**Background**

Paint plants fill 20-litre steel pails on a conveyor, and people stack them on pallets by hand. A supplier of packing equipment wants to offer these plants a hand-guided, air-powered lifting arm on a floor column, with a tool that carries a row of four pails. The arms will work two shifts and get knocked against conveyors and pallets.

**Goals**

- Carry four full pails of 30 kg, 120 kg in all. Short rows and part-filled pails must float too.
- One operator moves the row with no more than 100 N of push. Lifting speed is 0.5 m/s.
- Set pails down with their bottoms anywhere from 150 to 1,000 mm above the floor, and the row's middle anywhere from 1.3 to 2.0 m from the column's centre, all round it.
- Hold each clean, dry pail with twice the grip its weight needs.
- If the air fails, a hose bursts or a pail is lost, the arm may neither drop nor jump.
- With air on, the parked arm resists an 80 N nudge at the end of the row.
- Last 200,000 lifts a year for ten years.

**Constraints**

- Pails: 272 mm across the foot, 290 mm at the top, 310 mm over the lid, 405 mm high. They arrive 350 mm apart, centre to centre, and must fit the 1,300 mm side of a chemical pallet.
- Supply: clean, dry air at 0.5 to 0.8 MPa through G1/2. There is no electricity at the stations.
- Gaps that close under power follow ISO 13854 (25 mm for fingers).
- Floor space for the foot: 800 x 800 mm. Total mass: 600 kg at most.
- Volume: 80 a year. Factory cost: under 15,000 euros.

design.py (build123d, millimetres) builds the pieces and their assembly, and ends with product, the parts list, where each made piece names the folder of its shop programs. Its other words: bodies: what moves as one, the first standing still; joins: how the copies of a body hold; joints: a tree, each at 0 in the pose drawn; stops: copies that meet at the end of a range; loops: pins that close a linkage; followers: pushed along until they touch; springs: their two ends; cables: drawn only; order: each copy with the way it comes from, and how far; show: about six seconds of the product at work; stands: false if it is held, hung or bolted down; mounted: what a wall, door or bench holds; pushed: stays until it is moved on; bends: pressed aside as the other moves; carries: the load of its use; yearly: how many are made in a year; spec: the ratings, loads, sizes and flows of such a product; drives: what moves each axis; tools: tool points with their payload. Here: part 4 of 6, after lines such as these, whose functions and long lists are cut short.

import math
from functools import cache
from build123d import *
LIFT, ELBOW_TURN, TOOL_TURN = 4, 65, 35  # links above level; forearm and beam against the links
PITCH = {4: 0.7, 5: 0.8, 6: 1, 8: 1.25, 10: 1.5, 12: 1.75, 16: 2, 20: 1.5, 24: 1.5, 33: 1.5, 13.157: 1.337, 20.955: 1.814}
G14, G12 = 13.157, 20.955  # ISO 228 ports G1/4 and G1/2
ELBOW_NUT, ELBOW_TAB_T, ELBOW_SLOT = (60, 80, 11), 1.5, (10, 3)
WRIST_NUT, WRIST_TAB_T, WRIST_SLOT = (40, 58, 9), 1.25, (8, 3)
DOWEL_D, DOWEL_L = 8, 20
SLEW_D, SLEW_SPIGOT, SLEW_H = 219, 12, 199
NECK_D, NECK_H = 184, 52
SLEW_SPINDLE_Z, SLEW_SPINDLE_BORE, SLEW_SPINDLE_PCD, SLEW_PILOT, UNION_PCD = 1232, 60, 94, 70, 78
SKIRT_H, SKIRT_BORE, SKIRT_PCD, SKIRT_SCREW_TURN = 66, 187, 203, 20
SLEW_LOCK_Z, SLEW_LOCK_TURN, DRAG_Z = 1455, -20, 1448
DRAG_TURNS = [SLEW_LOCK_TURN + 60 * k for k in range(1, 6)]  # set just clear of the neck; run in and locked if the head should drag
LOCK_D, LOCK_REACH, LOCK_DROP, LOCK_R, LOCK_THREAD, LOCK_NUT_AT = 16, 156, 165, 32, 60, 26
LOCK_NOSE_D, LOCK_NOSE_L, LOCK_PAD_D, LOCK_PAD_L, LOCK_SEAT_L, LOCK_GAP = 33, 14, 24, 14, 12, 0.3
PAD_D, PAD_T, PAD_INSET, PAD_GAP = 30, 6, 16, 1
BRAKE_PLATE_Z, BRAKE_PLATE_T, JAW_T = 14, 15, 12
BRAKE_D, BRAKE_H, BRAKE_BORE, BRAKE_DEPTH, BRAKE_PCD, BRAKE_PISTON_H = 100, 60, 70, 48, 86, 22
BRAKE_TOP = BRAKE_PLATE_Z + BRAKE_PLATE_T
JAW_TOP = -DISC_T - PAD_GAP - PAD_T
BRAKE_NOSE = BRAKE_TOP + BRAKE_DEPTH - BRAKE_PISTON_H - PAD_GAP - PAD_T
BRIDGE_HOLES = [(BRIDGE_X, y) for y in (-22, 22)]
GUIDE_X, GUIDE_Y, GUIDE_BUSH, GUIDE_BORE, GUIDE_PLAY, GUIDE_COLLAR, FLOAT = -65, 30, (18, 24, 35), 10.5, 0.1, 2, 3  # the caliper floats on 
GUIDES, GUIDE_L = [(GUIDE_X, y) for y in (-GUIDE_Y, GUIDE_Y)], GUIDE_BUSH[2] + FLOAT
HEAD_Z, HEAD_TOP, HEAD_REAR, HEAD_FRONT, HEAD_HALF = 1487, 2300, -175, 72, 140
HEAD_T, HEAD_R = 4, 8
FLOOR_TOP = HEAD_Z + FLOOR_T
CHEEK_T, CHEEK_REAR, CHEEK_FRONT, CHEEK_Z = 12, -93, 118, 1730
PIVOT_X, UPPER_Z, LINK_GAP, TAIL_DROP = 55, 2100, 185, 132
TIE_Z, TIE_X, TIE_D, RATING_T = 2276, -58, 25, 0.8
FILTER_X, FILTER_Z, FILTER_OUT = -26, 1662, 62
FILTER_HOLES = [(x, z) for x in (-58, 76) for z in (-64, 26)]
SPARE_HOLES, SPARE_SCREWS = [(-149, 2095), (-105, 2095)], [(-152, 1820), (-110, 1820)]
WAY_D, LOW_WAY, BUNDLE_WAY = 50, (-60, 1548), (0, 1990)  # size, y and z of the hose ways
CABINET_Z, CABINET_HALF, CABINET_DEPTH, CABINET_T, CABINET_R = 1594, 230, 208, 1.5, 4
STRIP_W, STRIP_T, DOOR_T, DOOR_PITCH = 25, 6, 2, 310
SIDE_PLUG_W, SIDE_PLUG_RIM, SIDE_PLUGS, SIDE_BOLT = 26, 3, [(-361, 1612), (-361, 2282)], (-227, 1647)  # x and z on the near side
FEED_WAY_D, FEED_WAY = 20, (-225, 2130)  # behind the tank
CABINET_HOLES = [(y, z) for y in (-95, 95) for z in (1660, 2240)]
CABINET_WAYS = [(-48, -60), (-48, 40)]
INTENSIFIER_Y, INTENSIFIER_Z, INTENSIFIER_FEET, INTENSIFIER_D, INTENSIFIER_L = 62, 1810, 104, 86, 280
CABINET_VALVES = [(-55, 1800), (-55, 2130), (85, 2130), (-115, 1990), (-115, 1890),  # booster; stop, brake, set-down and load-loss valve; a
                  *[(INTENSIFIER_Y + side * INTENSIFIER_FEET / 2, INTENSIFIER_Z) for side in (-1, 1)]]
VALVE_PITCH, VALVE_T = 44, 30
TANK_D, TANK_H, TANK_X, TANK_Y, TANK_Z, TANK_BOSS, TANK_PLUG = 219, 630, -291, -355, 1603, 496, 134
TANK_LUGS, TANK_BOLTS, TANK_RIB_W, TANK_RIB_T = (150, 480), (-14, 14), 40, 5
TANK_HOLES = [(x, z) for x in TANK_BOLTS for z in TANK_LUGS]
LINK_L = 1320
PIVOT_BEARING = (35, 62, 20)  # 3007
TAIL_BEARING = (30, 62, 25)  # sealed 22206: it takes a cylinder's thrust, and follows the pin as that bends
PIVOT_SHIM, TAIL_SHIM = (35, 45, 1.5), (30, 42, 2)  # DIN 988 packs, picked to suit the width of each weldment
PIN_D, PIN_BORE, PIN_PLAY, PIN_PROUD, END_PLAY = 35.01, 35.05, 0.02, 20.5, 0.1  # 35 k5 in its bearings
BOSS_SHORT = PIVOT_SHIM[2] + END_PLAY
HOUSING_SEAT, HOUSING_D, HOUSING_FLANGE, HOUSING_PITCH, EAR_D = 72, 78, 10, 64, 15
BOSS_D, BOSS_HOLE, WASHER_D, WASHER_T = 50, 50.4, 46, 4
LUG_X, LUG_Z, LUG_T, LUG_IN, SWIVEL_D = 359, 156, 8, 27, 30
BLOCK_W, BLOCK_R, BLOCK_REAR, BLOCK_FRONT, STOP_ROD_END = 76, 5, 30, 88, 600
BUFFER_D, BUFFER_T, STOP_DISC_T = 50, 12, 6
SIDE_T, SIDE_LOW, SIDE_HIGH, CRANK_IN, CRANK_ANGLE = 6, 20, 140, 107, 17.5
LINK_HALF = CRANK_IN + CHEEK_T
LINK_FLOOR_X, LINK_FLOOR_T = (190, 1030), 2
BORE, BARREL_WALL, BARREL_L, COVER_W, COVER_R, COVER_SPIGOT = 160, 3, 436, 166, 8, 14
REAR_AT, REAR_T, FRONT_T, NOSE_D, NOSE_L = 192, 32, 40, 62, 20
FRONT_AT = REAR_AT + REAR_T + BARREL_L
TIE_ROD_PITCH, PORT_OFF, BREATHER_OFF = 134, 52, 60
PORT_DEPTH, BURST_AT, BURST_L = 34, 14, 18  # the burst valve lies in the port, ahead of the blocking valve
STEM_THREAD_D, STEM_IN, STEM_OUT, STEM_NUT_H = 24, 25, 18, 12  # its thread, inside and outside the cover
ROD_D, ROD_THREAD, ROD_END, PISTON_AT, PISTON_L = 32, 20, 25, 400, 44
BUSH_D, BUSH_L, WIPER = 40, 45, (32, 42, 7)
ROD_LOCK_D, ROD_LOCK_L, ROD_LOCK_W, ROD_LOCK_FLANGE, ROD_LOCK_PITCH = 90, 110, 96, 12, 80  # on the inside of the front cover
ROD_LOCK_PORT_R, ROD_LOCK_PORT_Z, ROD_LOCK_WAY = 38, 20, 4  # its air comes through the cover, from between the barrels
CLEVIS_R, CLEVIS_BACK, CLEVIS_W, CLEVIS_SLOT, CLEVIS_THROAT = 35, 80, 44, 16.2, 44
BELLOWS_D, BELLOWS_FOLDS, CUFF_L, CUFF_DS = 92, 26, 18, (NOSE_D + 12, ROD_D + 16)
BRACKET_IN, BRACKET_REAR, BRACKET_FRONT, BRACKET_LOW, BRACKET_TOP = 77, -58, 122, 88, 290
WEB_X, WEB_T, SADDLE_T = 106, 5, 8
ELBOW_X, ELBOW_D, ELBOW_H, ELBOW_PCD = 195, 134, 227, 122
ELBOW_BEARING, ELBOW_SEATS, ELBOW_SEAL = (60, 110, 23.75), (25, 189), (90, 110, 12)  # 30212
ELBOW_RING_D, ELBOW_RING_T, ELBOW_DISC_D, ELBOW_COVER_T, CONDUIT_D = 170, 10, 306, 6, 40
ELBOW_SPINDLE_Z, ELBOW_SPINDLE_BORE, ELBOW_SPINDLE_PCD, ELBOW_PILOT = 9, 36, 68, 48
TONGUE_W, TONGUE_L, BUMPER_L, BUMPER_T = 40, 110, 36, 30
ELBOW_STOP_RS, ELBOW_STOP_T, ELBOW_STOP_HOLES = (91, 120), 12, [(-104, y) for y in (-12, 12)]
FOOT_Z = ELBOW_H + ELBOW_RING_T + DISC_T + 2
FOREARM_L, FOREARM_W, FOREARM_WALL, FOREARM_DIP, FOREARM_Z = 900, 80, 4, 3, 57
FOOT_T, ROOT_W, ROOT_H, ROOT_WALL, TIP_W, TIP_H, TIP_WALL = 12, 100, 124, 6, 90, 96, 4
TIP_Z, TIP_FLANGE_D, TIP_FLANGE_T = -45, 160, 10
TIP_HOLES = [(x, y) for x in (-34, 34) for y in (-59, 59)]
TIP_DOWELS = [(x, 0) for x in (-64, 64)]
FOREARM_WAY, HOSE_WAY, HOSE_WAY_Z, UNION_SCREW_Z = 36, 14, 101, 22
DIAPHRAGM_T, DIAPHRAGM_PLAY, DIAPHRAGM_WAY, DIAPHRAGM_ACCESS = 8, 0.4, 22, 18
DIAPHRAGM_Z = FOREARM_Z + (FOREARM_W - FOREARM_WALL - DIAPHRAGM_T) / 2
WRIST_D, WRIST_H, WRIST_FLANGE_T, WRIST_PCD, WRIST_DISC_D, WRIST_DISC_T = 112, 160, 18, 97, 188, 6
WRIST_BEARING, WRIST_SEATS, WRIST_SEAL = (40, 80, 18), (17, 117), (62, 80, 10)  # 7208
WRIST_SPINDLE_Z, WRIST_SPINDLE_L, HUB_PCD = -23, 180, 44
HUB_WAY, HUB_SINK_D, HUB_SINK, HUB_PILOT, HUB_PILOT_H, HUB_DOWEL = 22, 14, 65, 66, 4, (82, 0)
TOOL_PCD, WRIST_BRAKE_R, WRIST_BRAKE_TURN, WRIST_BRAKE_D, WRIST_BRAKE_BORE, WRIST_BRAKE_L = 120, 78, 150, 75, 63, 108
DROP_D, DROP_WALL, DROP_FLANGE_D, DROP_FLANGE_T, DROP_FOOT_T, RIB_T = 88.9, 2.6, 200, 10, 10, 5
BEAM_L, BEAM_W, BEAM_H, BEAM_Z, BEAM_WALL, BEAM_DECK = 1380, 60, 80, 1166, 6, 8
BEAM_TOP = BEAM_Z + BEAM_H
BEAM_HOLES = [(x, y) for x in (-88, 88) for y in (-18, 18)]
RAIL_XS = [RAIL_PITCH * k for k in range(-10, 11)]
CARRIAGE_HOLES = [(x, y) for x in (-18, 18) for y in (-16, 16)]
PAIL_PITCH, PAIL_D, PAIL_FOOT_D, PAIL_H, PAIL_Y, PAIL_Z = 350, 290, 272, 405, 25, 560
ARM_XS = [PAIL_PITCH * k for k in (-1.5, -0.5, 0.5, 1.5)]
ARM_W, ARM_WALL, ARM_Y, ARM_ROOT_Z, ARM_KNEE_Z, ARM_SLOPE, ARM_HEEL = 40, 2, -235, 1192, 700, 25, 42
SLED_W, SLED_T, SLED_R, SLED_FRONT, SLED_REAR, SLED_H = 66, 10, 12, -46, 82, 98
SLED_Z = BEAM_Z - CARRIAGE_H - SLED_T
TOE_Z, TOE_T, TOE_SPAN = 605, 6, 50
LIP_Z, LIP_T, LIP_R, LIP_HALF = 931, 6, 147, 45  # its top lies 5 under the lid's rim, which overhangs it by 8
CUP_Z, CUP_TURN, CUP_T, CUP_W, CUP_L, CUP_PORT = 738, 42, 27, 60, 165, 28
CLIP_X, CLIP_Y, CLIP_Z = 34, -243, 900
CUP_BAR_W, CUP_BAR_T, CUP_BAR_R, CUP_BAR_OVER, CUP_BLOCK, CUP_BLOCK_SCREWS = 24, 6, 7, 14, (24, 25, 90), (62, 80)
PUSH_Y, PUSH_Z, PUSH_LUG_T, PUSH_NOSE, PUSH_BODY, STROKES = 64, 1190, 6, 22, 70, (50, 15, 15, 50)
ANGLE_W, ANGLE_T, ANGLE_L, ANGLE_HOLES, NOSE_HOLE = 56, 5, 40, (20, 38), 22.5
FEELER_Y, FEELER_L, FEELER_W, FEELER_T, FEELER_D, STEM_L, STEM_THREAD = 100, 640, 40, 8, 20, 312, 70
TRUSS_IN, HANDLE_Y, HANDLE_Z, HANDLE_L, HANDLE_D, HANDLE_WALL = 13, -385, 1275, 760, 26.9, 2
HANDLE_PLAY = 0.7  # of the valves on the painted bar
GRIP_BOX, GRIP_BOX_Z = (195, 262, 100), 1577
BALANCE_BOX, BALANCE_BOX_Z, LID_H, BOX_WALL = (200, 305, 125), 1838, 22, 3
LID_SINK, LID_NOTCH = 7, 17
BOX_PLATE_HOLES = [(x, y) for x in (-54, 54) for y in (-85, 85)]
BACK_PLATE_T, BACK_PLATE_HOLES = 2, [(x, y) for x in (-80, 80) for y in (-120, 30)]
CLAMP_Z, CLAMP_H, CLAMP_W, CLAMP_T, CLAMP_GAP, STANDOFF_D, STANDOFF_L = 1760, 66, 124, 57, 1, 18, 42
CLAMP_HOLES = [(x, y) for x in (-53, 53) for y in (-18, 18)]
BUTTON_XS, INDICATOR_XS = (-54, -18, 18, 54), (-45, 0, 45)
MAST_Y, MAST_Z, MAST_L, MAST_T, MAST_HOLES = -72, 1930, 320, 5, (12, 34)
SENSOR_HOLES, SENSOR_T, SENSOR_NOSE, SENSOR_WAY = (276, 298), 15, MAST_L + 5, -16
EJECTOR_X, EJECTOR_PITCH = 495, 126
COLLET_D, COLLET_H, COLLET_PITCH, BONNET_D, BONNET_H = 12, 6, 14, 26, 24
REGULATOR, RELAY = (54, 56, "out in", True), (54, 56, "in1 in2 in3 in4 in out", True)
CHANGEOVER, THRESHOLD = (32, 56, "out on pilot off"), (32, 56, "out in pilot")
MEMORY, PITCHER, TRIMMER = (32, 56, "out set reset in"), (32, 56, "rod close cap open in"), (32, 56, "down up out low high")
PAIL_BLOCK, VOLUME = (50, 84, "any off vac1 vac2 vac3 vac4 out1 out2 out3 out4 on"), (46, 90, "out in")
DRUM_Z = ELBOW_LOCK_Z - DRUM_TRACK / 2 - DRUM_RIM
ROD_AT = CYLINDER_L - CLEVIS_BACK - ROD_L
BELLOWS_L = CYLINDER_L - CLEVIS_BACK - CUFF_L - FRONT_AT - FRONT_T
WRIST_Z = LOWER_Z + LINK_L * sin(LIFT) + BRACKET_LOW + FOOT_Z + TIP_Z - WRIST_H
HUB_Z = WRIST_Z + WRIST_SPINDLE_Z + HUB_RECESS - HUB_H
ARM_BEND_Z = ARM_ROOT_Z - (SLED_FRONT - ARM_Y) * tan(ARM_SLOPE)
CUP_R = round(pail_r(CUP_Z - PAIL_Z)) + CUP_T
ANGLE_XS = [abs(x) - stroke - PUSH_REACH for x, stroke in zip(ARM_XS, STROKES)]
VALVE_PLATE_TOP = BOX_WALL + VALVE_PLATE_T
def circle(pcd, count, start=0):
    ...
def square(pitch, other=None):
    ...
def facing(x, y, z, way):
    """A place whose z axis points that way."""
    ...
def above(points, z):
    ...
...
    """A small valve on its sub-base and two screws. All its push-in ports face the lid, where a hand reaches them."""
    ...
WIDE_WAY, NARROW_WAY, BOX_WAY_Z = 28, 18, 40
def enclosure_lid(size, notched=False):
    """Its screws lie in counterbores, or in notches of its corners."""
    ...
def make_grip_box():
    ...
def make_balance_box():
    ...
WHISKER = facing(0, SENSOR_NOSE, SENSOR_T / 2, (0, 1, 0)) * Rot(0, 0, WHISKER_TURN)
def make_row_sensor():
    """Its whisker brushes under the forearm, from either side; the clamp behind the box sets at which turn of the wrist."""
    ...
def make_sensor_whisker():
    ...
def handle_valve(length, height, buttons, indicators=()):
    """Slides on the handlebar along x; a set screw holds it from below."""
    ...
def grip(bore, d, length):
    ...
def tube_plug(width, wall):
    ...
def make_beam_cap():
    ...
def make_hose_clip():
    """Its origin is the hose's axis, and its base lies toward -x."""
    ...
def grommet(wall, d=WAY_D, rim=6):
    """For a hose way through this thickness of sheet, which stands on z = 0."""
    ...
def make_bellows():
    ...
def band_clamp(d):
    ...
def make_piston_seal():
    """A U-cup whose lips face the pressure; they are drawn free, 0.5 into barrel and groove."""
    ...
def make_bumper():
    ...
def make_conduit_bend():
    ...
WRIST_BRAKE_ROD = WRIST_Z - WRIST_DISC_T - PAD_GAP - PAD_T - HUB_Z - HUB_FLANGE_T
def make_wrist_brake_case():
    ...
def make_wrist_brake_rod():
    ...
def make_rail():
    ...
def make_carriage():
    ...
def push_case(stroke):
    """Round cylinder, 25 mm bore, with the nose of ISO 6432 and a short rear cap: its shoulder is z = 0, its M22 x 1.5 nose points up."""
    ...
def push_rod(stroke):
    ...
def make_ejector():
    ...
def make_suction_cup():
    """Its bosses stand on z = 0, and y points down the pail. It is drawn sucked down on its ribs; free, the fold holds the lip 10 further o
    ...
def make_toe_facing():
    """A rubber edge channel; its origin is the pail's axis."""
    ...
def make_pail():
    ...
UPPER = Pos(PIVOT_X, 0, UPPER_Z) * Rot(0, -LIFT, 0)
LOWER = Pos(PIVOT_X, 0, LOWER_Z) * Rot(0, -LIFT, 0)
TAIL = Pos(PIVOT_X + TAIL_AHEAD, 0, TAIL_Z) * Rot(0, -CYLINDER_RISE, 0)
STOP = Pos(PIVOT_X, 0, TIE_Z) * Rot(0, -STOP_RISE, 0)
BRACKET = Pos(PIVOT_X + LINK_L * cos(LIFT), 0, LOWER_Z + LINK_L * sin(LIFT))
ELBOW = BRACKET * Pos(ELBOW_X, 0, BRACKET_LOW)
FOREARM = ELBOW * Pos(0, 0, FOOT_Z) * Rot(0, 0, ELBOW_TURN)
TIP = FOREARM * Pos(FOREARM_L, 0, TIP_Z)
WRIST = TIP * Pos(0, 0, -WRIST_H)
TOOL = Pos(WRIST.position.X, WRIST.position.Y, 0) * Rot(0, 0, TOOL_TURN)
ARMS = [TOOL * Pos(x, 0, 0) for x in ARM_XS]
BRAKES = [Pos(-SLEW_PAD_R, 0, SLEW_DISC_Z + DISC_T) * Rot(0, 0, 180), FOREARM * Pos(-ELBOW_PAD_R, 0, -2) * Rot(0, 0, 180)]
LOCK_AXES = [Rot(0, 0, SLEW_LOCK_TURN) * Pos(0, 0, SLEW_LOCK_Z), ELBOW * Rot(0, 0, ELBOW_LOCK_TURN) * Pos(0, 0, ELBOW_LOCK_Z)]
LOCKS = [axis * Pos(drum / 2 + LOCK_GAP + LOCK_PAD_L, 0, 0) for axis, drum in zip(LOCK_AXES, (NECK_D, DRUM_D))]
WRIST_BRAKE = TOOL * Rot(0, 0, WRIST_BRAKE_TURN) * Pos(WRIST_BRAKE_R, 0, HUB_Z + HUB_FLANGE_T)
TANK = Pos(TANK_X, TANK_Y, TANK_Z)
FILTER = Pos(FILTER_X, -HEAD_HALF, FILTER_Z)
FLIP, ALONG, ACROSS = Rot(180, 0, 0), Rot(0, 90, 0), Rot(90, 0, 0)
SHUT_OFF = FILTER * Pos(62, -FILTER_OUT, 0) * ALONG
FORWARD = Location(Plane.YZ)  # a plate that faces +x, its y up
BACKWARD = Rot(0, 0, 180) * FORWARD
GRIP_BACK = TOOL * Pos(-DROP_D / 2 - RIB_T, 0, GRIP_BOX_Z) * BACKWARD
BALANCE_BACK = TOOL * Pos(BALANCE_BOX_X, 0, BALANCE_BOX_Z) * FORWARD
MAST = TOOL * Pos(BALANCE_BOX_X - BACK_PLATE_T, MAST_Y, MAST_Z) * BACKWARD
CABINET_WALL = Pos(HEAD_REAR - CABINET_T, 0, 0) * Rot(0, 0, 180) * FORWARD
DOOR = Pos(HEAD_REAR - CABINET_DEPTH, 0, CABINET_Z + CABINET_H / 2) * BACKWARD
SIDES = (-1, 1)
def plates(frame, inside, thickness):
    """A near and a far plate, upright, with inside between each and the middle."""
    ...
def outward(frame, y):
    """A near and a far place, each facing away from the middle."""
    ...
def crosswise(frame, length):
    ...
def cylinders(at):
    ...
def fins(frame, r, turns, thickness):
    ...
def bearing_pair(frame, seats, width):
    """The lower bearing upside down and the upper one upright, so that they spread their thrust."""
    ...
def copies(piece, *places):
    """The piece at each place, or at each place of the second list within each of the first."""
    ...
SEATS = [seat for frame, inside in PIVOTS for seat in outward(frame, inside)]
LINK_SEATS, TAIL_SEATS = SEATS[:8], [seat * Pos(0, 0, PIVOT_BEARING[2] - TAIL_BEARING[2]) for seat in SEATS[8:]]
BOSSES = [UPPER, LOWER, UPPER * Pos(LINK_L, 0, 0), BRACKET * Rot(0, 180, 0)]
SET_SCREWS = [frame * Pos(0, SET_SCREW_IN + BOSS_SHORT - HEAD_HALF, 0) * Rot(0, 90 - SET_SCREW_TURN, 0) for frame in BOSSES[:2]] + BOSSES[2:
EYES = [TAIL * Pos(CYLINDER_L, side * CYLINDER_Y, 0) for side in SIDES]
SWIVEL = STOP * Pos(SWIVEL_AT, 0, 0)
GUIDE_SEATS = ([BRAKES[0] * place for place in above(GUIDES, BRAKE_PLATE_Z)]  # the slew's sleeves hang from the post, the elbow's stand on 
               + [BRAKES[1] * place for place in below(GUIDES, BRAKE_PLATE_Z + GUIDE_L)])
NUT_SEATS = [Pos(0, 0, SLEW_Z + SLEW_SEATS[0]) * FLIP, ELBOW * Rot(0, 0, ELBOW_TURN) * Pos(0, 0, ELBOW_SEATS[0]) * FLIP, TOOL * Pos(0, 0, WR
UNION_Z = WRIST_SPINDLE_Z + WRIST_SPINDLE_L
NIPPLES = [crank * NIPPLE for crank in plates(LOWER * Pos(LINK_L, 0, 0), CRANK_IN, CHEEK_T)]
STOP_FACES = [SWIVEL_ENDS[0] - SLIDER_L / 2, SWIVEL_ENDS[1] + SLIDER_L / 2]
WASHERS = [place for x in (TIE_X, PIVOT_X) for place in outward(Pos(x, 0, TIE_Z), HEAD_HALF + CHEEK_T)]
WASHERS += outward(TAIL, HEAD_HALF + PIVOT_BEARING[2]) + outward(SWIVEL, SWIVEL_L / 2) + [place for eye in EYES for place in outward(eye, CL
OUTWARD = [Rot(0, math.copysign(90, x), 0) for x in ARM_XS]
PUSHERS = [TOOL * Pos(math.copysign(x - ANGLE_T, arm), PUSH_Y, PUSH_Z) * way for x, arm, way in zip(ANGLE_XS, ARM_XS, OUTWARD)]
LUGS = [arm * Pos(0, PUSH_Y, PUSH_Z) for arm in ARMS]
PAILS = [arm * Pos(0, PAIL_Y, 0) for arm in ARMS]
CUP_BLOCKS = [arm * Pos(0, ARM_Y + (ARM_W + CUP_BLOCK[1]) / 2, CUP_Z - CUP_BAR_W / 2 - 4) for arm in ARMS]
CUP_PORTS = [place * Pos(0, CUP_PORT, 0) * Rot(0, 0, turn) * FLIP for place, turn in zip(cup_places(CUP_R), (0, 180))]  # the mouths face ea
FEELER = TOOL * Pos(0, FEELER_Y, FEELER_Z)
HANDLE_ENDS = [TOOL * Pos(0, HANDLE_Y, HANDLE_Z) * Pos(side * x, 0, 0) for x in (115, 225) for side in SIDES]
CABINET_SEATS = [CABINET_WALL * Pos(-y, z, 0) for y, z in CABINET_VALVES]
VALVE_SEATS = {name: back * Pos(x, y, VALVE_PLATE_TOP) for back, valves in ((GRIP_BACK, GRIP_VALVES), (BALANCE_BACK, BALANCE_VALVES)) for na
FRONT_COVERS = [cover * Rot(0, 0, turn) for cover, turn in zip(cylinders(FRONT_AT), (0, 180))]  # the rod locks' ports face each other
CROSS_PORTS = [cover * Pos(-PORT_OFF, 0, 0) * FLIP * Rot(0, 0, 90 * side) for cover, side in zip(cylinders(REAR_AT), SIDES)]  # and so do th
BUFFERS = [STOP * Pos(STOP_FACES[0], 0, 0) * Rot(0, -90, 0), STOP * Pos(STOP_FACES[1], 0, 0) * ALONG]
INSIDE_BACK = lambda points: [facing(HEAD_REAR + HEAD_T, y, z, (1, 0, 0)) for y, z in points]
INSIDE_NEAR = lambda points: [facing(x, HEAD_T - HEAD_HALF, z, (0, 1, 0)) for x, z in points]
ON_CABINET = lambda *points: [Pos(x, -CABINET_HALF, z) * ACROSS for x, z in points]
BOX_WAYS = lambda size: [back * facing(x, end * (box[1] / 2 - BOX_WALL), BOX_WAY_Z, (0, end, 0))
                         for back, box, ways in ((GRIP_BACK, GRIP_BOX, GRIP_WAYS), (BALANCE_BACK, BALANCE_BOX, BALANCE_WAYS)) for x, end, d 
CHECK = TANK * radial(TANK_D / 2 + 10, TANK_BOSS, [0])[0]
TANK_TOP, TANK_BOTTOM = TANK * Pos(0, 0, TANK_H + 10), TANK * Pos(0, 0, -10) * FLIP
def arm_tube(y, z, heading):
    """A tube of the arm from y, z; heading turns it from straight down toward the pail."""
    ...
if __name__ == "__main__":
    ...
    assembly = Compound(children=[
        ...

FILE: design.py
        *copies(weld_nut(8), INSIDE_BACK(CABINET_HOLES) + INSIDE_NEAR(SPARE_SCREWS) + [place * Pos(0, 0, -CABINET_T) * FLIP for place in ON_CABINET(SIDE_BOLT)]),  # Cabinet nut
        *copies(weld_nut(5), INSIDE_BACK(valve_holes(CABINET_VALVES))),  # Valve nut
        Pos(-124, -HEAD_HALF, 2218) * ACROSS * make_head_pad(),  # Head pad-1
        Pos(-52, -HEAD_HALF - CHEEK_T, 1908) * ACROSS * make_rating_plate(),  # Rating plate-1
        *copies(bolt(8, 12), [Pos(x, -HEAD_HALF, z) * ACROSS for x, z in SPARE_SCREWS] + ON_CABINET(SIDE_BOLT)),  # Blanking bolt
        BRAKES[0] * Pos(GUIDE_X, 0, BRAKE_PLATE_Z + GUIDE_L) * make_brake_post(),  # Brake post-1
        *copies(cap_screw(12, 40), above(circle(SLEW_SPINDLE_PCD, 8, 22.5), FLOOR_TOP)),  # Head screw
        Pos(0, 0, HEAD_Z - SKIRT_H) * make_skirt(),  # Skirt-1
        *copies(bolt(8, 35), above(circle(SKIRT_PCD, 4, SKIRT_SCREW_TURN), FLOOR_TOP)),  # Skirt bolt
        *copies(bolt(12, 30), radial(NECK_D / 2 + 30.1, DRAG_Z, DRAG_TURNS)),  # Drag screw
        *copies(nut(12, 6), radial(SLEW_D / 2, DRAG_Z, DRAG_TURNS)),  # Drag nut
        *[axis * Pos(wall / 2, 0, 0) * ALONG * Rot(0, 0, 30) * make_lock_bush() for axis, wall in zip(LOCK_AXES, (SLEW_D, ELBOW_D))],  # Lock bush
        *copies(ring(0, LOCK_PAD_D, LOCK_PAD_L, 0.5, -LOCK_PAD_L), LOCKS, ALONG),  # Lock pad
        *copies(make_lock_handle(), LOCKS),  # Lock handle
        *copies(grip(LOCK_D, 28, LOCK_DROP - LOCK_R), LOCKS, Pos(LOCK_REACH, 0, -LOCK_DROP)),  # Lock grip
        *copies(nut(16, 14.8), LOCKS, Pos(LOCK_NUT_AT, 0, 0) * ALONG),  # Lock nut
        *copies(make_brake_plate(), BRAKES, Pos(0, 0, BRAKE_PLATE_Z)),  # Brake plate
        *copies(make_brake_bridge(), BRAKES, Pos(0, 0, JAW_TOP)),  # Brake bridge
        *copies(make_brake_jaw(), BRAKES, Pos(0, 0, JAW_TOP - JAW_T)),  # Brake jaw
        *copies(cap_screw(10, 50), BRAKES, below(BRIDGE_HOLES, JAW_TOP - JAW_T)),  # Jaw screw
        *copies(make_brake_cylinder(), BRAKES, Pos(0, 0, BRAKE_TOP)),  # Brake cylinder
        *copies(cap_screw(6, 70), BRAKES, above(circle(BRAKE_PCD, 4), BRAKE_TOP + BRAKE_H)),  # Brake screw
        *copies(fitting(G14, 17, 24, True), BRAKES, Pos(0, 0, BRAKE_TOP + BRAKE_H) * Rot(0, 0, -90)),  # Brake fitting
        *copies(make_brake_piston(), BRAKES, Pos(0, 0, PAD_GAP + PAD_T)),  # Brake piston
        *copies(o_ring(64.5, 3), BRAKES, Pos(0, 0, PAD_GAP + PAD_T + BRAKE_NOSE + 11)),  # Brake seal
        *copies(make_brake_spring(), BRAKES, Pos(0, 0, BRAKE_TOP)),  # Brake spring
        *copies(ring(0, PAD_D, PAD_T, 0.5), BRAKES, [Pos(0, 0, PAD_GAP), Pos(0, 0, JAW_TOP)]),  # Brake pad
        WRIST_BRAKE * Pos(0, 0, WRIST_BRAKE_ROD) * ring(0, PAD_D, PAD_T, 0.5),  # Brake pad-5
        *copies(ring(GUIDE_BUSH[0], GUIDE_BUSH[1] + 0.04, GUIDE_BUSH[2], 0.5), BRAKES, above(GUIDES, BRAKE_PLATE_Z)),  # Guide bush
        *copies(make_guide_sleeve(), GUIDE_SEATS),  # Guide sleeve
        *copies(button_screw(10, 50), GUIDE_SEATS, below([(0, 0)], -GUIDE_COLLAR)),  # Caliper screw
        Pos(HEAD_REAR, 0, CABINET_Z) * Rot(0, 0, 180) * make_cabinet_shell(),  # Cabinet shell-1
        *copies(make_cabinet_end(), [Pos(HEAD_REAR, 0, z) for z in (CABINET_Z, HEAD_TOP - CABINET_T)]),  # Cabinet end
        *copies(make_cabinet_strip(), DOOR, [Pos(side * DOOR_Y, 0, -STRIP_T) for side in SIDES]),  # Cabinet strip
        *[Pos(TANK_X, CABINET_T + TANK_RIB_T - CABINET_HALF, TANK_Z + z) * ACROSS * make_tank_rib() for z in TANK_LUGS],  # Tank rib
        DOOR * make_cabinet_door(),  # Cabinet door-1
        *copies(button_screw(6, 8), DOOR, above(DOOR_HOLES, DOOR_T)),  # Door screw
        *copies(tube_plug(SIDE_PLUG_W, SIDE_PLUG_RIM), ON_CABINET(*SIDE_PLUGS)),  # Cabinet plug
        *[CABINET_WALL * Pos(-y, z, 0) * bolt(8, 12) for y, z in CABINET_HOLES],  # Cabinet bolt

        facing(HEAD_REAR + HEAD_T, *LOW_WAY, (-1, 0, 0)) * grommet(HEAD_T),  # Head grommet-1
        ON_CABINET(FEED_WAY)[0] * Pos(0, 0, -CABINET_T) * grommet(CABINET_T, FEED_WAY_D, 3),  # Feed grommet-1
        facing(HEAD_REAR + HEAD_T, *BUNDLE_WAY, (-1, 0, 0)) * grommet(HEAD_T + CABINET_T),  # Bundle grommet-1
        *copies(grommet(CABINET_T), Pos(HEAD_REAR, 0, 0), below(CABINET_WAYS, CABINET_Z + CABINET_T) + above(CABINET_WAYS, HEAD_TOP - CABINET_T)),  # Cabinet grommet
        CABINET_SEATS[0] * air_valve(80, 100, 32, 50),  # Booster-1
        CABINET_SEATS[3] * air_valve(30, 56),  # Set-down valve-1
        CABINET_SEATS[4] * air_valve(45, 56),  # Load-loss valve-1
        CABINET_WALL * Pos(-INTENSIFIER_Y, INTENSIFIER_Z, 0) * make_intensifier(),  # Intensifier-1
        *copies(air_valve(45, 110), CABINET_SEATS[1:3]),  # Spool valve
        *copies(cap_screw(5, 40), CABINET_SEATS, above(valve_holes([(0, 0)]), VALVE_T)),  # Valve screw
        TANK * make_tank(),  # Tank-1
        *[facing(TANK_X + x, CABINET_T + TANK_RIB_T - CABINET_HALF, TANK_Z + z, (0, 1, 0)) * bolt(8, 20) for x, z in TANK_HOLES],  # Tank bolt
        TANK_TOP * make_tank_valve(),  # Tank valve-1
        TANK_BOTTOM * make_drain_valve(),  # Drain valve-1
        *copies(make_valve_knob(), [TANK_TOP * LEVER_TIP, TANK_BOTTOM * Pos(0, 0, 54)]),  # Valve knob
        CHECK * make_check_valve(),  # Check valve-1
        FILTER * make_filter_regulator(),  # Filter regulator-1
        *[FILTER * Pos(x, -3, z) * ACROSS * cap_screw(6, 12) for x, z in FILTER_HOLES],  # Filter screw
        FILTER * Pos(-56, -FILTER_OUT - 30, 0) * ACROSS * make_gauge(),  # Gauge-1
        FILTER * Pos(-68, -FILTER_OUT - 14, 0) * Rot(0, -90, 0) * fitting(G14, 17, 28, True),  # Filter fitting-1
        SHUT_OFF * make_ball_valve(),  # Ball valve-1
        SHUT_OFF * make_ball_valve_lever(),  # Ball valve lever-1
        *copies(make_pivot_housing(), SEATS),  # Pivot housing
        *copies(race(PIVOT_BEARING, True), LINK_SEATS),  # Pivot outer ring
        *copies(race(PIVOT_BEARING, False), LINK_SEATS),  # Pivot inner ring
        *copies(ring(PIVOT_SHIM[0] + 0.1, *PIVOT_SHIM[1:]), LINK_SEATS, FLIP),  # Pivot shim
        *copies(race(TAIL_BEARING, True), TAIL_SEATS),  # Tail outer ring
        *copies(race(TAIL_BEARING, False), TAIL_SEATS),  # Tail inner ring
        *copies(ring(TAIL_SHIM[0] + 0.1, *TAIL_SHIM[1:]), TAIL_SEATS, FLIP),  # Tail shim
        *copies(cap_screw(6, 20), SEATS, above(square(HOUSING_PITCH), CHEEK_T + HOUSING_FLANGE)),  # Housing screw
        *copies(make_head_boss(), [crosswise(frame, 2 * (HEAD_HALF - BOSS_SHORT)) for frame in BOSSES[:2]]),  # Head boss
        crosswise(BOSSES[2], 2 * (BRACKET_IN - BOSS_SHORT)) * make_upper_elbow_boss(),  # Upper elbow boss-1
        crosswise(BOSSES[3], 2 * (CRANK_IN - BOSS_SHORT)) * make_lower_elbow_boss(),  # Lower elbow boss-1
        *copies(make_head_pin(), [crosswise(frame, 2 * (HEAD_HALF + PIN_PROUD)) for frame in BOSSES[:2]]),  # Head pin
        crosswise(BOSSES[2], 2 * (BRACKET_IN + PIN_PROUD)) * make_upper_elbow_pin(),  # Upper elbow pin-1
        crosswise(BOSSES[3], 2 * (CRANK_IN + PIN_PROUD)) * make_lower_elbow_pin(),  # Lower elbow pin-1
        *copies(set_screw(8, 8), SET_SCREWS, Pos(0, 0, PIN_D / 2 + 8)),  # Pin set screw
        UPPER * make_upper_tube(),  # Upper tube-1
        *copies(make_stop_lug(), plates(UPPER * Pos(LUG_X, 0, LUG_Z), LUG_IN, LUG_T)),  # Stop lug
        *copies(make_link_side(), plates(LOWER, LINK_HALF - SIDE_T, SIDE_T)),  # Link side
        *copies(make_link_crank(), plates(LOWER * Pos(LINK_L, 0, 0), CRANK_IN, CHEEK_T)),  # Link crank
        LOWER * Pos(LINK_FLOOR_X[0], 0, SIDE_LOW + 4) * make_link_floor(),  # Link floor-1
        crosswise(Pos(TIE_X, 0, TIE_Z), 2 * HEAD_HALF) * make_tie_bar(),  # Tie bar-1
        crosswise(Pos(PIVOT_X, 0, TIE_Z), STOP_PIN_L) * make_stop_pin(),  # Stop pin-1
        *copies(make_end_washer(), WASHERS),  # End washer
        *copies(button_screw(8, 30), WASHERS[:2], Pos(0, 0, WASHER_T)),  # Tie screw
        *copies(button_screw(8, 12), WASHERS[2:], Pos(0, 0, WASHER_T)),  # End screw
        STOP * make_stop_block(),  # Stop block-1
        *copies(make_stop_spacer(), outward(STOP, BLOCK_W / 2 + 0.25)),  # Stop spacer
        STOP * Pos(STOP_ROD_END, 0, 0) * ALONG * ring(0, 16, 540, 0.6, -540),  # Stop rod-1
        *copies(ring(17, BUFFER_D, BUFFER_T, 0.5), BUFFERS),  # Stop buffer
        *copies(make_stop_disc(), BUFFERS, Pos(0, 0, BUFFER_T)),  # Stop disc
        *copies(nut(16, 14.8), [STOP * Pos(x, 0, 0) * ALONG for x in (BLOCK_FRONT, 184, STOP_FACES[0] - BUFFER_T - STOP_DISC_T - 14.8, STOP_FACES[1] + BUFFER_T + STOP_DISC_T, 534, 570)]),  # Stop nut
        crosswise(SWIVEL, SWIVEL_L) * make_stop_swivel(),  # Stop swivel-1
        SWIVEL * make_stop_slider(),  # Stop slider-1
        SWIVEL * Pos(0, 0, (SWIVEL_D - SWIVEL_PLAY) / 2 + 8) * set_screw(8, 8),  # Slider set screw-1
        crosswise(TAIL, TAIL_PIN_L) * make_tail_pin(),  # Tail pin-1
        crosswise(TAIL, TAIL_SLEEVE_L) * make_tail_sleeve(),  # Tail sleeve-1
        *copies(make_tail_stem(), cylinders(0)),  # Tail stem
        *copies(nut(STEM_THREAD_D, STEM_NUT_H), cylinders(REAR_AT - STEM_NUT_H)),  # Stem nut
        *copies(make_rear_cover(), cylinders(REAR_AT)),  # Rear cover
        *copies(make_barrel(), cylinders(REAR_AT + REAR_T)),  # Barrel
        *copies(make_front_cover(), FRONT_COVERS),  # Front cover
        *copies(make_rod_lock(), FRONT_COVERS, Pos(0, 0, -COVER_SPIGOT)),  # Rod lock
        *copies(o_ring(7, 2), FRONT_COVERS, Pos(0, ROD_LOCK_PORT_R, -COVER_SPIGOT - 0.75)),  # Rod lock seal
        *copies(cap_screw(6, 25), FRONT_COVERS, below(square(ROD_LOCK_PITCH), -COVER_SPIGOT - ROD_LOCK_FLANGE)),  # Rod lock screw
        *copies(fitting(G14, 17, 24, True), FRONT_COVERS, ROD_LOCK_PORT),  # Rod lock fitting
        *copies(o_ring(BORE - 5, 3), cylinders(REAR_AT + REAR_T + 7) + cylinders(FRONT_AT - 7)),  # Cover seal
        *copies(ring(0, 10, 500, 0.6, -500), cylinders(FRONT_AT + 18), above(square(TIE_ROD_PITCH), 0)),  # Tie rod
        *copies(nut(10, 8.4), cylinders(REAR_AT), below(square(TIE_ROD_PITCH), 0)),  # Tie rod nut
        *copies(make_blocking_valve(), cylinders(REAR_AT), below([(PORT_OFF, 0)], 0)),  # Blocking valve
        *copies(ring(11, G12, BURST_L, 0.5), cylinders(REAR_AT), Pos(PORT_OFF, 0, BURST_AT)),  # Burst valve
        CROSS_PORTS[0] * make_sense_tee(),  # Sense tee-1
        CROSS_PORTS[1] * make_bleed_valve(),  # Bleed valve-1
        *copies(fitting(G14, 17, 14), FRONT_COVERS, Pos(BREATHER_OFF, 0, FRONT_T)),  # Breather
        *copies(make_rod_bush(), cylinders(FRONT_AT + FRONT_T + NOSE_L - WIPER[2] - BUSH_L)),  # Rod bush
        *copies(ring(*WIPER, 0.5), cylinders(FRONT_AT + FRONT_T + NOSE_L - WIPER[2])),  # Rod wiper
        *copies(make_piston(), cylinders(ROD_AT - PISTON_L)),  # Piston
        *copies(make_piston_seal(), cylinders(ROD_AT - PISTON_L + SEAL_GROOVE[1] - 10)),  # Piston seal
        *copies(ring(BORE - 3, BORE - 0.1, 15), cylinders(ROD_AT - PISTON_L + WEAR_GROOVE[0] + 0.1)),  # Wear ring
        *copies(make_piston_rod(), cylinders(ROD_AT)),  # Piston rod
        *copies(make_bellows(), cylinders(FRONT_AT + FRONT_T)),  # Bellows
        *copies(ring(STRETCH * ROD_D, CUFF_DS[1], CUFF_L), cylinders(FRONT_AT + FRONT_T + BELLOWS_L)),  # Bellows cuff
        *copies(band_clamp(CUFF_DS[0]), cylinders(FRONT_AT + FRONT_T + 5), Rot(0, 0, 180)),  # Nose clamp
        *copies(band_clamp(CUFF_DS[1]), cylinders(FRONT_AT + FRONT_T + BELLOWS_L + 5)),  # Cuff clamp
        *copies(make_clevis(), EYES, ACROSS),  # Clevis
        *copies(make_clevis_pin(), [crosswise(eye, CLEVIS_W) for eye in EYES]),  # Clevis pin
        *copies(ball_race(True), EYES, ACROSS),  # Eye outer ring
        *copies(ball_race(False), EYES, ACROSS),  # Eye inner ring
        *copies(make_grease_nipple(), NIPPLES),  # Grease nipple
        *copies(make_nipple_cap(), NIPPLES),  # Nipple cap
        *copies(make_elbow_cheek(), plates(BRACKET, BRACKET_IN, CHEEK_T)),  # Elbow cheek
        BRACKET * Pos(WEB_X, 0, BRACKET_LOW) * FORWARD * make_elbow_web(),  # Elbow web-1
        *copies(make_elbow_saddle(), ELBOW, [Pos(0, 0, z) for z in (4, BRACKET_TOP - BRACKET_LOW - SADDLE_T - 4)]),  # Elbow saddle
        ELBOW * make_elbow_housing(),  # Elbow housing-1
        *copies(race(ELBOW_BEARING, True, 0.06), bearing_pair(ELBOW, ELBOW_SEATS, ELBOW_BEARING[2])),  # Elbow bearing cup
        *copies(race(ELBOW_BEARING, False, 0.06), bearing_pair(ELBOW, ELBOW_SEATS, ELBOW_BEARING[2])),  # Elbow bearing cone
        ELBOW * Pos(0, 0, ELBOW_SPINDLE_Z) * Rot(0, 0, ELBOW_TURN) * make_elbow_spindle(),  # Elbow spindle-1
        ELBOW * Pos(0, 0, DRUM_Z) * make_lock_drum(),  # Lock drum-1
        NUT_SEATS[1] * tab_washer(ELBOW_NUT, ELBOW_TAB_T, ELBOW_SLOT),  # Elbow tab washer-1
        NUT_SEATS[1] * Pos(0, 0, ELBOW_TAB_T) * shaft_nut(*ELBOW_NUT),  # Elbow nut-1
        ELBOW * Pos(0, 0, ELBOW_H) * FLIP * ring(*ELBOW_SEAL, 0.5),  # Elbow seal-1
        ELBOW * Pos(0, 0, ELBOW_H) * make_elbow_ring(),  # Elbow ring-1
        ELBOW * Pos(0, 0, ELBOW_H + ELBOW_RING_T) * make_elbow_disc(),  # Elbow disc-1
        *copies(sunk_screw(6, 25), ELBOW, above(ELBOW_DISC_HOLES, FOOT_Z - 2)),  # Elbow disc screw
        ELBOW * Pos(0, 0, FOOT_Z - 2) * make_elbow_stop(),  # Elbow stop-1
        *copies(cap_screw(10, 25), ELBOW, below(ELBOW_STOP_HOLES, ELBOW_H)),  # Elbow stop screw
        ELBOW * Pos(0, 0, -ELBOW_COVER_T) * make_elbow_cover(),  # Elbow cover-1
        *copies(cap_screw(6, 16), ELBOW, below(circle(ELBOW_PCD, 4, 45), -ELBOW_COVER_T)),  # Elbow cover screw
        ELBOW * Pos(0, 0, -ELBOW_COVER_T) * make_conduit_bend(),  # Conduit bend-1
        FOREARM * make_forearm_foot(),  # Forearm foot-1
        *copies(make_bumper(), FOREARM, [Pos(TONGUE_L - 2 - BUMPER_L / 2, side * (TONGUE_W + BUMPER_T) / 2, 0) for side in SIDES]),  # Bumper
        *copies(cap_screw(10, 25), FOREARM, above(circle(ELBOW_SPINDLE_PCD, 6, 30), FOOT_T)),  # Forearm screw
        FOREARM * Pos(0, 0, FOOT_T) * make_root_post(),  # Root post-1
        FOREARM * Pos(DIAPHRAGM_PLAY / 2, 0, DIAPHRAGM_Z) * make_root_diaphragm(),  # Root diaphragm-1
        FOREARM * radial(ROOT_W / 2 - ROOT_WALL, FOOT_T + HOSE_WAY_Z, [180])[0] * grommet(ROOT_WALL, HOSE_WAY, 3),  # Root grommet-1
        FOREARM * Pos(0, 0, FOOT_T + ROOT_H) * tube_plug(ROOT_W, ROOT_WALL),  # Root plug-1
        FOREARM * Pos(ROOT_W / 2, 0, FOREARM_Z) * Rot(0, 90 + FOREARM_DIP, 0) * make_forearm_tube(),  # Forearm tube-1
        TIP * Pos(0, 0, TIP_FLANGE_T) * make_tip_post(),  # Tip post-1
        TIP * Pos(0, 0, TIP_FLANGE_T + TIP_H) * tube_plug(TIP_W, TIP_WALL),  # Tip plug-1
        TIP * make_tip_flange(),  # Tip flange-1
        WRIST * make_wrist_housing(),  # Wrist housing-1
        *copies(ring(0, DOWEL_D, DOWEL_L, 0.8), [TIP * Pos(x, y, -12) for x, y in TIP_DOWELS] + [TOOL * Pos(*HUB_DOWEL, HUB_Z - 8)]),  # Dowel
        *copies(bolt(10, 40), TIP, above(TIP_HOLES, TIP_FLANGE_T)),  # Wrist bolt
        *copies(nut(10, 8.4), TIP, below(TIP_HOLES, -WRIST_FLANGE_T)),  # Wrist bolt nut
        *copies(race(WRIST_BEARING, True, 0.03), bearing_pair(WRIST, WRIST_SEATS, WRIST_BEARING[2])),  # Wrist outer ring
        *copies(race(WRIST_BEARING, False, 0.03), bearing_pair(WRIST, WRIST_SEATS, WRIST_BEARING[2])),  # Wrist inner ring
        TOOL * Pos(0, 0, WRIST_Z + WRIST_SPINDLE_Z) * make_wrist_spindle(),  # Wrist spindle-1
        NUT_SEATS[2] * tab_washer(WRIST_NUT, WRIST_TAB_T, WRIST_SLOT),  # Wrist tab washer-1
        NUT_SEATS[2] * Pos(0, 0, WRIST_TAB_T) * shaft_nut(*WRIST_NUT),  # Wrist nut-1
        WRIST * ring(*WRIST_SEAL, 0.5),  # Wrist seal-1
        WRIST * FLIP * make_wrist_disc(),  # Wrist disc-1
        *copies(sunk_screw(5, 16), WRIST, below(circle(WRIST_PCD, 4), -WRIST_DISC_T)),  # Wrist disc screw
        TOOL * Pos(0, 0, WRIST_Z + UNION_Z) * make_wrist_union_rotor(),  # Wrist union rotor-1
        WRIST * Pos(0, 0, UNION_Z) * make_wrist_union_body(),  # Wrist union body-1
        TOOL * Pos(0, 0, HUB_Z) * make_tool_hub(),  # Tool hub-1
        *copies(cap_screw(8, 75), TOOL, below(circle(HUB_PCD, 4, 45), HUB_Z + HUB_SINK)),  # Hub screw
        WRIST_BRAKE * make_wrist_brake_case(),  # Wrist brake case-1
        WRIST_BRAKE * make_wrist_brake_rod(),  # Wrist brake rod-1
        TOOL * Pos(0, 0, HUB_Z - DROP_FLANGE_T) * make_drop_flange(),  # Drop flange-1
        *copies(cap_screw(10, 25), TOOL, below(circle(TOOL_PCD, 6), HUB_Z - DROP_FLANGE_T)),  # Tool screw
        TOOL * Pos(0, 0, BEAM_TOP + DROP_FOOT_T) * make_drop_tube(),  # Drop tube-1
        *copies(make_drop_rib(), fins(TOOL * Pos(0, 0, HUB_Z - DROP_FLANGE_T), DROP_D / 2, range(30, 360, 60), RIB_T)),  # Drop rib
        *copies(make_drop_gusset(), fins(TOOL * Pos(0, 0, BEAM_TOP + DROP_FOOT_T), DROP_D / 2, (0, 180), RIB_T)),  # Drop gusset
        TOOL * Pos(0, 0, BEAM_TOP) * make_drop_foot(),  # Drop foot-1
        *copies(make_truss_plate(), [TOOL * Pos(x, HANDLE_Y, HANDLE_Z) * FORWARD for x in (-TRUSS_IN - RIB_T, TRUSS_IN)]),  # Truss plate
        TOOL * Pos(-HANDLE_L / 2, HANDLE_Y, HANDLE_Z) * ALONG * make_handlebar(),  # Handlebar-1
        *copies(handle_valve(150, 70, BUTTON_XS, INDICATOR_XS), HANDLE_ENDS[:2], Pos(0, 0, -HANDLE_PLAY / 2)),  # Button box
        *copies(handle_valve(50, 64, (0,)), HANDLE_ENDS[2:], Pos(0, 0, -HANDLE_PLAY / 2)),  # Thumb valve
        *copies(set_screw(6, 16), HANDLE_ENDS, below([(0, 0)], -HANDLE_D / 2 - 16)),  # Handle set screw
        *[TOOL * Pos(side * HANDLE_L / 2, HANDLE_Y, HANDLE_Z) * Rot(0, -90 * side, 0) * grip(HANDLE_D, 35, 120) for side in SIDES],  # Hand grip
        GRIP_BACK * Pos(0, 0, -RIB_T) * make_box_plate(),  # Box plate-1
        GRIP_BACK * make_grip_box(),  # Grip box-1
        GRIP_BACK * Pos(0, 0, GRIP_BOX[2] - LID_H) * enclosure_lid(GRIP_BOX),  # Grip box lid-1
        GRIP_BACK * Pos(0, 0, BOX_WALL) * make_grip_valve_plate(),  # Grip valve plate-1
        *copies(button_screw(5, 16), GRIP_BACK, above(BOX_PLATE_HOLES, VALVE_PLATE_TOP)),  # Grip box screw
        TOOL * Pos(0, 0, CLAMP_Z) * FORWARD * make_clamp_saddle(),  # Clamp saddle-1
        TOOL * Pos(0, 0, CLAMP_Z) * BACKWARD * make_clamp_cap(),  # Clamp cap-1
        *copies(cap_screw(8, 75), TOOL * Pos(-CLAMP_GAP - CLAMP_T, 0, CLAMP_Z) * BACKWARD, above(CLAMP_HOLES, 0)),  # Clamp screw
        *copies(make_standoff(), BALANCE_BACK, below(BALANCE_MOUNTS, -BACK_PLATE_T)),  # Standoff
        BALANCE_BACK * make_balance_box(),  # Balance box-1
        BALANCE_BACK * Pos(0, 0, BALANCE_BOX[2] - LID_H) * enclosure_lid(BALANCE_BOX, True),  # Balance box lid-1
        BALANCE_BACK * Pos(0, 0, BOX_WALL) * make_balance_valve_plate(),  # Balance valve plate-1
        BALANCE_BACK * Pos(0, 0, -BACK_PLATE_T) * make_back_plate(),  # Back plate-1
        *copies(button_screw(5, 10), BALANCE_BACK, below(BACK_PLATE_HOLES, -BACK_PLATE_T)),  # Back plate screw
        *copies(cap_screw(8, 70), BALANCE_BACK, above(BALANCE_MOUNTS, VALVE_PLATE_TOP)),  # Balance box screw
        *copies(pilot_valve(REGULATOR), [VALVE_SEATS[name] for name in ("empty", "loaded", "set-down", "reducer")]),  # Pilot regulator
        *copies(pilot_valve(CHANGEOVER), [VALVE_SEATS[name] for name in ("selector", "brake")]),  # Changeover valve
        VALVE_SEATS["trim"] * pilot_valve(TRIMMER),  # Trim valve-1
        VALVE_SEATS["volume"] * pilot_valve(VOLUME),  # Pilot volume-1
        VALVE_SEATS["reset"] * pilot_valve(THRESHOLD),  # Reset valve-1
        VALVE_SEATS["pails"] * pilot_valve(PAIL_BLOCK),  # Pail valve block-1
        VALVE_SEATS["relay"] * pilot_valve(RELAY),  # Averaging relay-1
        VALVE_SEATS["vacuum"] * pilot_valve(MEMORY),  # Memory valve-1
        VALVE_SEATS["pitch"] * pilot_valve(PITCHER),  # Pitch valve-1
        VALVE_SEATS["delay"] * pilot_valve(THRESHOLD),  # Delay valve-1
        VALVE_SEATS["low-air"] * pilot_valve(THRESHOLD),  # Low-air valve-1
        *copies(cap_screw(4, 35), list(VALVE_SEATS.values()), above(valve_holes([(0, 0)]), VALVE_T)),  # Pilot valve screw
        *[back * place * cap_screw(4, 25) for back, size in ((GRIP_BACK, GRIP_BOX), (BALANCE_BACK, BALANCE_BOX)) for place in above(lid_holes(size), size[2] - LID_SINK)],  # Lid screw
        *copies(grommet(BOX_WALL, WIDE_WAY, 3), BOX_WAYS(WIDE_WAY)),  # Wide grommet
        *copies(grommet(BOX_WALL, NARROW_WAY, 3), BOX_WAYS(NARROW_WAY)),  # Narrow grommet
        MAST * make_mast(),  # Mast-1
        *copies(button_screw(5, 16), BALANCE_BACK, above(MAST_MOUNTS, VALVE_PLATE_TOP)),  # Mast screw
        MAST * Pos(0, 0, MAST_T) * make_row_sensor(),  # Row sensor-1
        MAST * Pos(0, 0, MAST_T) * WHISKER * make_sensor_whisker(),  # Sensor whisker-1
        *copies(cap_screw(5, 20), MAST, above([(0, y) for y in SENSOR_HOLES], MAST_T + SENSOR_T)),  # Sensor screw
        TOOL * Pos(0, 0, BEAM_Z) * make_beam(),  # Beam-1
        *copies(make_beam_cap(), TOOL * Pos(0, 0, BEAM_Z + BEAM_H / 2), [Pos(-BEAM_L / 2, 0, 0) * BACKWARD, Pos(BEAM_L / 2, 0, 0) * FORWARD]),  # Beam cap

        *copies(cap_screw(8, 20), TOOL, above(BEAM_HOLES, BEAM_TOP + DROP_FOOT_T)),  # Beam screw
        *copies(cap_screw(4, 6), TOOL * Pos(0, 0, BEAM_Z), GROOVE_SCREWS),  # Groove screw
        TOOL * Pos(0, 0, BEAM_Z) * make_rail(),  # Rail-1
        *copies(cap_screw(5, 16), TOOL, below([(x, 0) for x in RAIL_XS], BEAM_Z - 9)),  # Rail screw
        *copies(make_ejector(), TOOL, [Pos(side * EJECTOR_X, 0, BEAM_TOP) for side in SIDES]),  # Ejector
        *copies(cap_screw(5, 12), TOOL, above(EJECTOR_HOLES, BEAM_TOP + 5)),  # Ejector screw
        FEELER * make_feeler_bar(),  # Feeler bar-1
        FEELER * Pos(0, 0, FEELER_T) * make_feeler_stem(),  # Feeler stem-1
        *copies(make_feeler_rib(), fins(FEELER * Pos(0, 0, FEELER_T), FEELER_D / 2, (0, 180), RIB_T)),  # Feeler rib
        *copies(nut(FEELER_D, 18), TOOL, below([(0, FEELER_Y)], BEAM_TOP) + above([(0, FEELER_Y)], BEAM_TOP + DROP_FOOT_T)),  # Feeler nut
        *[TOOL * Pos(math.copysign(x, arm), BEAM_W / 2, PUSH_Z) * Rot(0, 180 * (arm > 0), 0) * make_cylinder_angle() for x, arm in zip(ANGLE_XS, ARM_XS)],  # Cylinder angle
        *[TOOL * facing(x, BEAM_W / 2 + ANGLE_T, PUSH_Z, (0, 1, 0)) * cap_screw(6, 12) for x in ANGLE_SCREW_XS],  # Angle screw
        *copies(push_case(STROKES[0]), PUSHERS[::3]),  # Outer cylinder
        *copies(push_rod(STROKES[0]), PUSHERS[::3]),  # Outer cylinder rod
        *copies(push_case(STROKES[1]), PUSHERS[1:3]),  # Inner cylinder
        *copies(push_rod(STROKES[1]), PUSHERS[1:3]),  # Inner cylinder rod
        *copies(nut(22, 8), PUSHERS, Pos(0, 0, ANGLE_T)),  # Nose nut
        *[lug * way * place * nut(10, 5) for lug, way in zip(LUGS, OUTWARD) for place in below([(0, 0)], -PUSH_LUG_T / 2) + above([(0, 0)], PUSH_LUG_T / 2)],  # Rod nut
        *copies(make_carriage(), ARMS, Pos(0, 0, BEAM_Z)),  # Carriage
        *copies(make_arm_sled(), ARMS, Pos(0, 0, SLED_Z)),  # Arm sled
        *copies(cap_screw(5, 16), ARMS, below(CARRIAGE_HOLES, SLED_Z)),  # Sled screw
        *copies(make_arm_lug(), LUGS, Pos(-PUSH_LUG_T / 2, 0, 0) * FORWARD),  # Arm lug
        *copies(make_arm_shoulder(), ARMS, arm_tube(SLED_FRONT, ARM_ROOT_Z, ARM_SLOPE - 90)),  # Arm shoulder
        *copies(make_arm_upright(), ARMS, arm_tube(ARM_Y, ARM_BEND_Z, 0)),  # Arm upright
        *copies(make_arm_heel(), ARMS, arm_tube(ARM_Y, ARM_KNEE_Z, ARM_HEEL)),  # Arm heel
        *copies(make_toe(), PAILS, Pos(0, 0, TOE_Z)),  # Toe
        *copies(make_toe_facing(), PAILS, Pos(0, 0, TOE_Z)),  # Toe facing
        *copies(make_hose_clip(), ARMS, Pos(CLIP_X, CLIP_Y, CLIP_Z)),  # Hose clip
        *copies(make_cup_block(), CUP_BLOCKS),  # Cup block
        *copies(button_screw(5, 10), CUP_BLOCKS, BLOCK_SCREWS),  # Cup block screw
        *copies(make_cup_bar(), PAILS, Pos(0, 0, CUP_Z)),  # Cup bar
        *copies(make_arm_lip(), PAILS, Pos(0, 0, LIP_Z)),  # Arm lip
        *copies(make_lip_rib(), ARMS, fins(Pos(0, ARM_Y, LIP_Z), ARM_W / 2, [90], RIB_T)),  # Lip rib
        *copies(make_suction_cup(), PAILS, Pos(0, 0, CUP_Z), cup_places(CUP_R)),  # Suction cup
        *copies(button_screw(8, 16), PAILS, Pos(0, 0, CUP_Z), cup_places(CUP_R + CUP_BAR_T), FLIP),  # Cup screw
        *copies(fitting(G14, 17, 24, True), PAILS, Pos(0, 0, CUP_Z), CUP_PORTS),  # Cup fitting
        *copies(make_pail(), PAILS, Pos(0, 0, PAIL_Z) * Rot(0, 0, -132)),  # Pail
    ])


# ================================================================ the product's description
def of(name, first, last=None):
    return [f"{name}-{k}" for k in range(first, (last or first) + 1)]


def one(*names):
    return [f"{name}-1" for name in names]


def both(*names):
    return [copy for name in names for copy in of(name, 1, 2)]


def spot(frame, x=0, y=0, z=0):
    return [round(v, 3) for v in (frame * Pos(x, y, z)).position]


def way(frame, x=0, y=0, z=0):
    return [round(v, 6) for v in ((frame * Pos(x, y, z)).position - frame.position).normalized()]


def thread(male, d, start, end, pitch=None):
    """Start and end are places, or heights on the piece's axis."""
    ends = [spot(p) if isinstance(p, Location) else [0, 0, p] for p in (start, end)]
    return {"male": male, "d": d, "pitch": pitch or PITCH[d], "from": ends[0], "to": ends[1]}


def taps(d, places, depth):
    return [thread(False, d, place, place * Pos(0, 0, -depth)) for place in places]


def made(material, finish, *names, **more):
    return {name: {"folder": name.lower().replace(" ", "_"), "material": material, "finish": finish, **more} for name in names}


def standard(size, *names):
    plated = {} if size.startswith(("ORING", "ISO4026", "ISO2338")) else {"finish": ZINC}
    return {name: {"bought": size, **plated} for name in names}


def bought(name, what, finish, material, grams, *threads, **more):
    return {name: {"bought": what, "finish": finish, "material": material, "grams": grams, **({"threads": list(threads)} if threads else {}), **more}}


def put(names, direction=None, travel=60, **more):
    step = {"put": [names] if isinstance(names, str) else names, **more}
    return {**step, "from": direction, "travel": travel} if direction else step


def each(names, direction, travel):
    return [put(name, direction, travel) for name in names]


def group(name, steps, direction=None, travel=60, **more):
    return [{"group": name, "steps": steps}, put("@" + name, direction, travel, **more)]


def hose(d, *points, finish="black rubber"):
    """Each point is (body, frame, x, y, z), with the hose's heading there if it matters."""
    return {"d": d, "finish": finish, "through": [[body, spot(frame, x, y, z), *[way(frame, *h) for h in heading]] for body, frame, x, y, z, *heading in points]}


def on(body, frame, *points):
    return [(body, frame, *point) for point in points]


def piping(back, size, ways, valves, tubes):
    """The tubes in a box. Each rises from a valve's port or from a hose way, crosses at its own height above the box's back, and drops to its other end."""
    def rise(name, r):
        if name in ways:
            x, end, _ = ways[name]
            y = end * (size[1] / 2 - BOX_WALL)
            return [(x, y, BOX_WAY_Z, [0, -end, 0]), (x, y - end * r, BOX_WAY_Z + r, Z)]
        valve, port = name.split(".")
        kind, x, y = valves[valve]
        u, v = valve_ports(kind)[port]
        return [(x + u, y + v, VALVE_PLATE_TOP + VALVE_T + COLLET_H, Z)]

    def leg(name, other, r, height):
        points = rise(name, r)
        x, y, z, _ = points[-1]
        across = (Vector(rise(other, r)[-1][:2]) - Vector(x, y)).normalized()
        return points + [(x, y, height - r, Z)] * (height - r > z) + [(x + r * across.X, y + r * across.Y, height, list(across))]

    return [hose(d, *on("tool", back, *leg(a, b, 3 * d + 1, height), *[(x, y, z, [-v for v in heading]) for x, y, z, heading in leg(b, a, 3 * d + 1, height)[::-1]]))
            for d, a, b, height in tubes]


def box_way(back, size, ways, name, out=1):
    """The point where a hose leaves a box, or with out = -1 enters it."""
    x, end, _ = ways[name]
    return "tool", back, x, end * (size[1] / 2 - BOX_WALL), BOX_WAY_Z, [0, out * end, 0]


S355, S235, FREE_CUT, ALLOY, ALUMINIUM = "structural steel S355", "mild steel S235", "free-cutting steel 11SMnPb30", "alloy steel 42CrMo4", "aluminium 6061-T6"
YELLOW, ZINC, BRIGHT, GREY, BLACK = "#e09a0c paint", "zinc steel", "aluminium", "#b9bec2 plastic", "black plastic"
X, Y, Z, NX, NY, NZ = [1, 0, 0], [0, 1, 0], [0, 0, 1], [-1, 0, 0], [0, -1, 0], [0, 0, -1]
ROW, BACK, AXIAL = way(TOOL, x=1), way(TOOL, y=1), way(TAIL, x=1)
NROW, FRONT, NAXIAL = way(TOOL, x=-1), way(TOOL, y=-1), way(TAIL, x=-1)
PORT = thread(True, G12, 0, -11)
LOCK_TAP = lambda r, z, turn, wall: taps(LOCK_NOSE_D, radial(r, z, [turn]), wall)
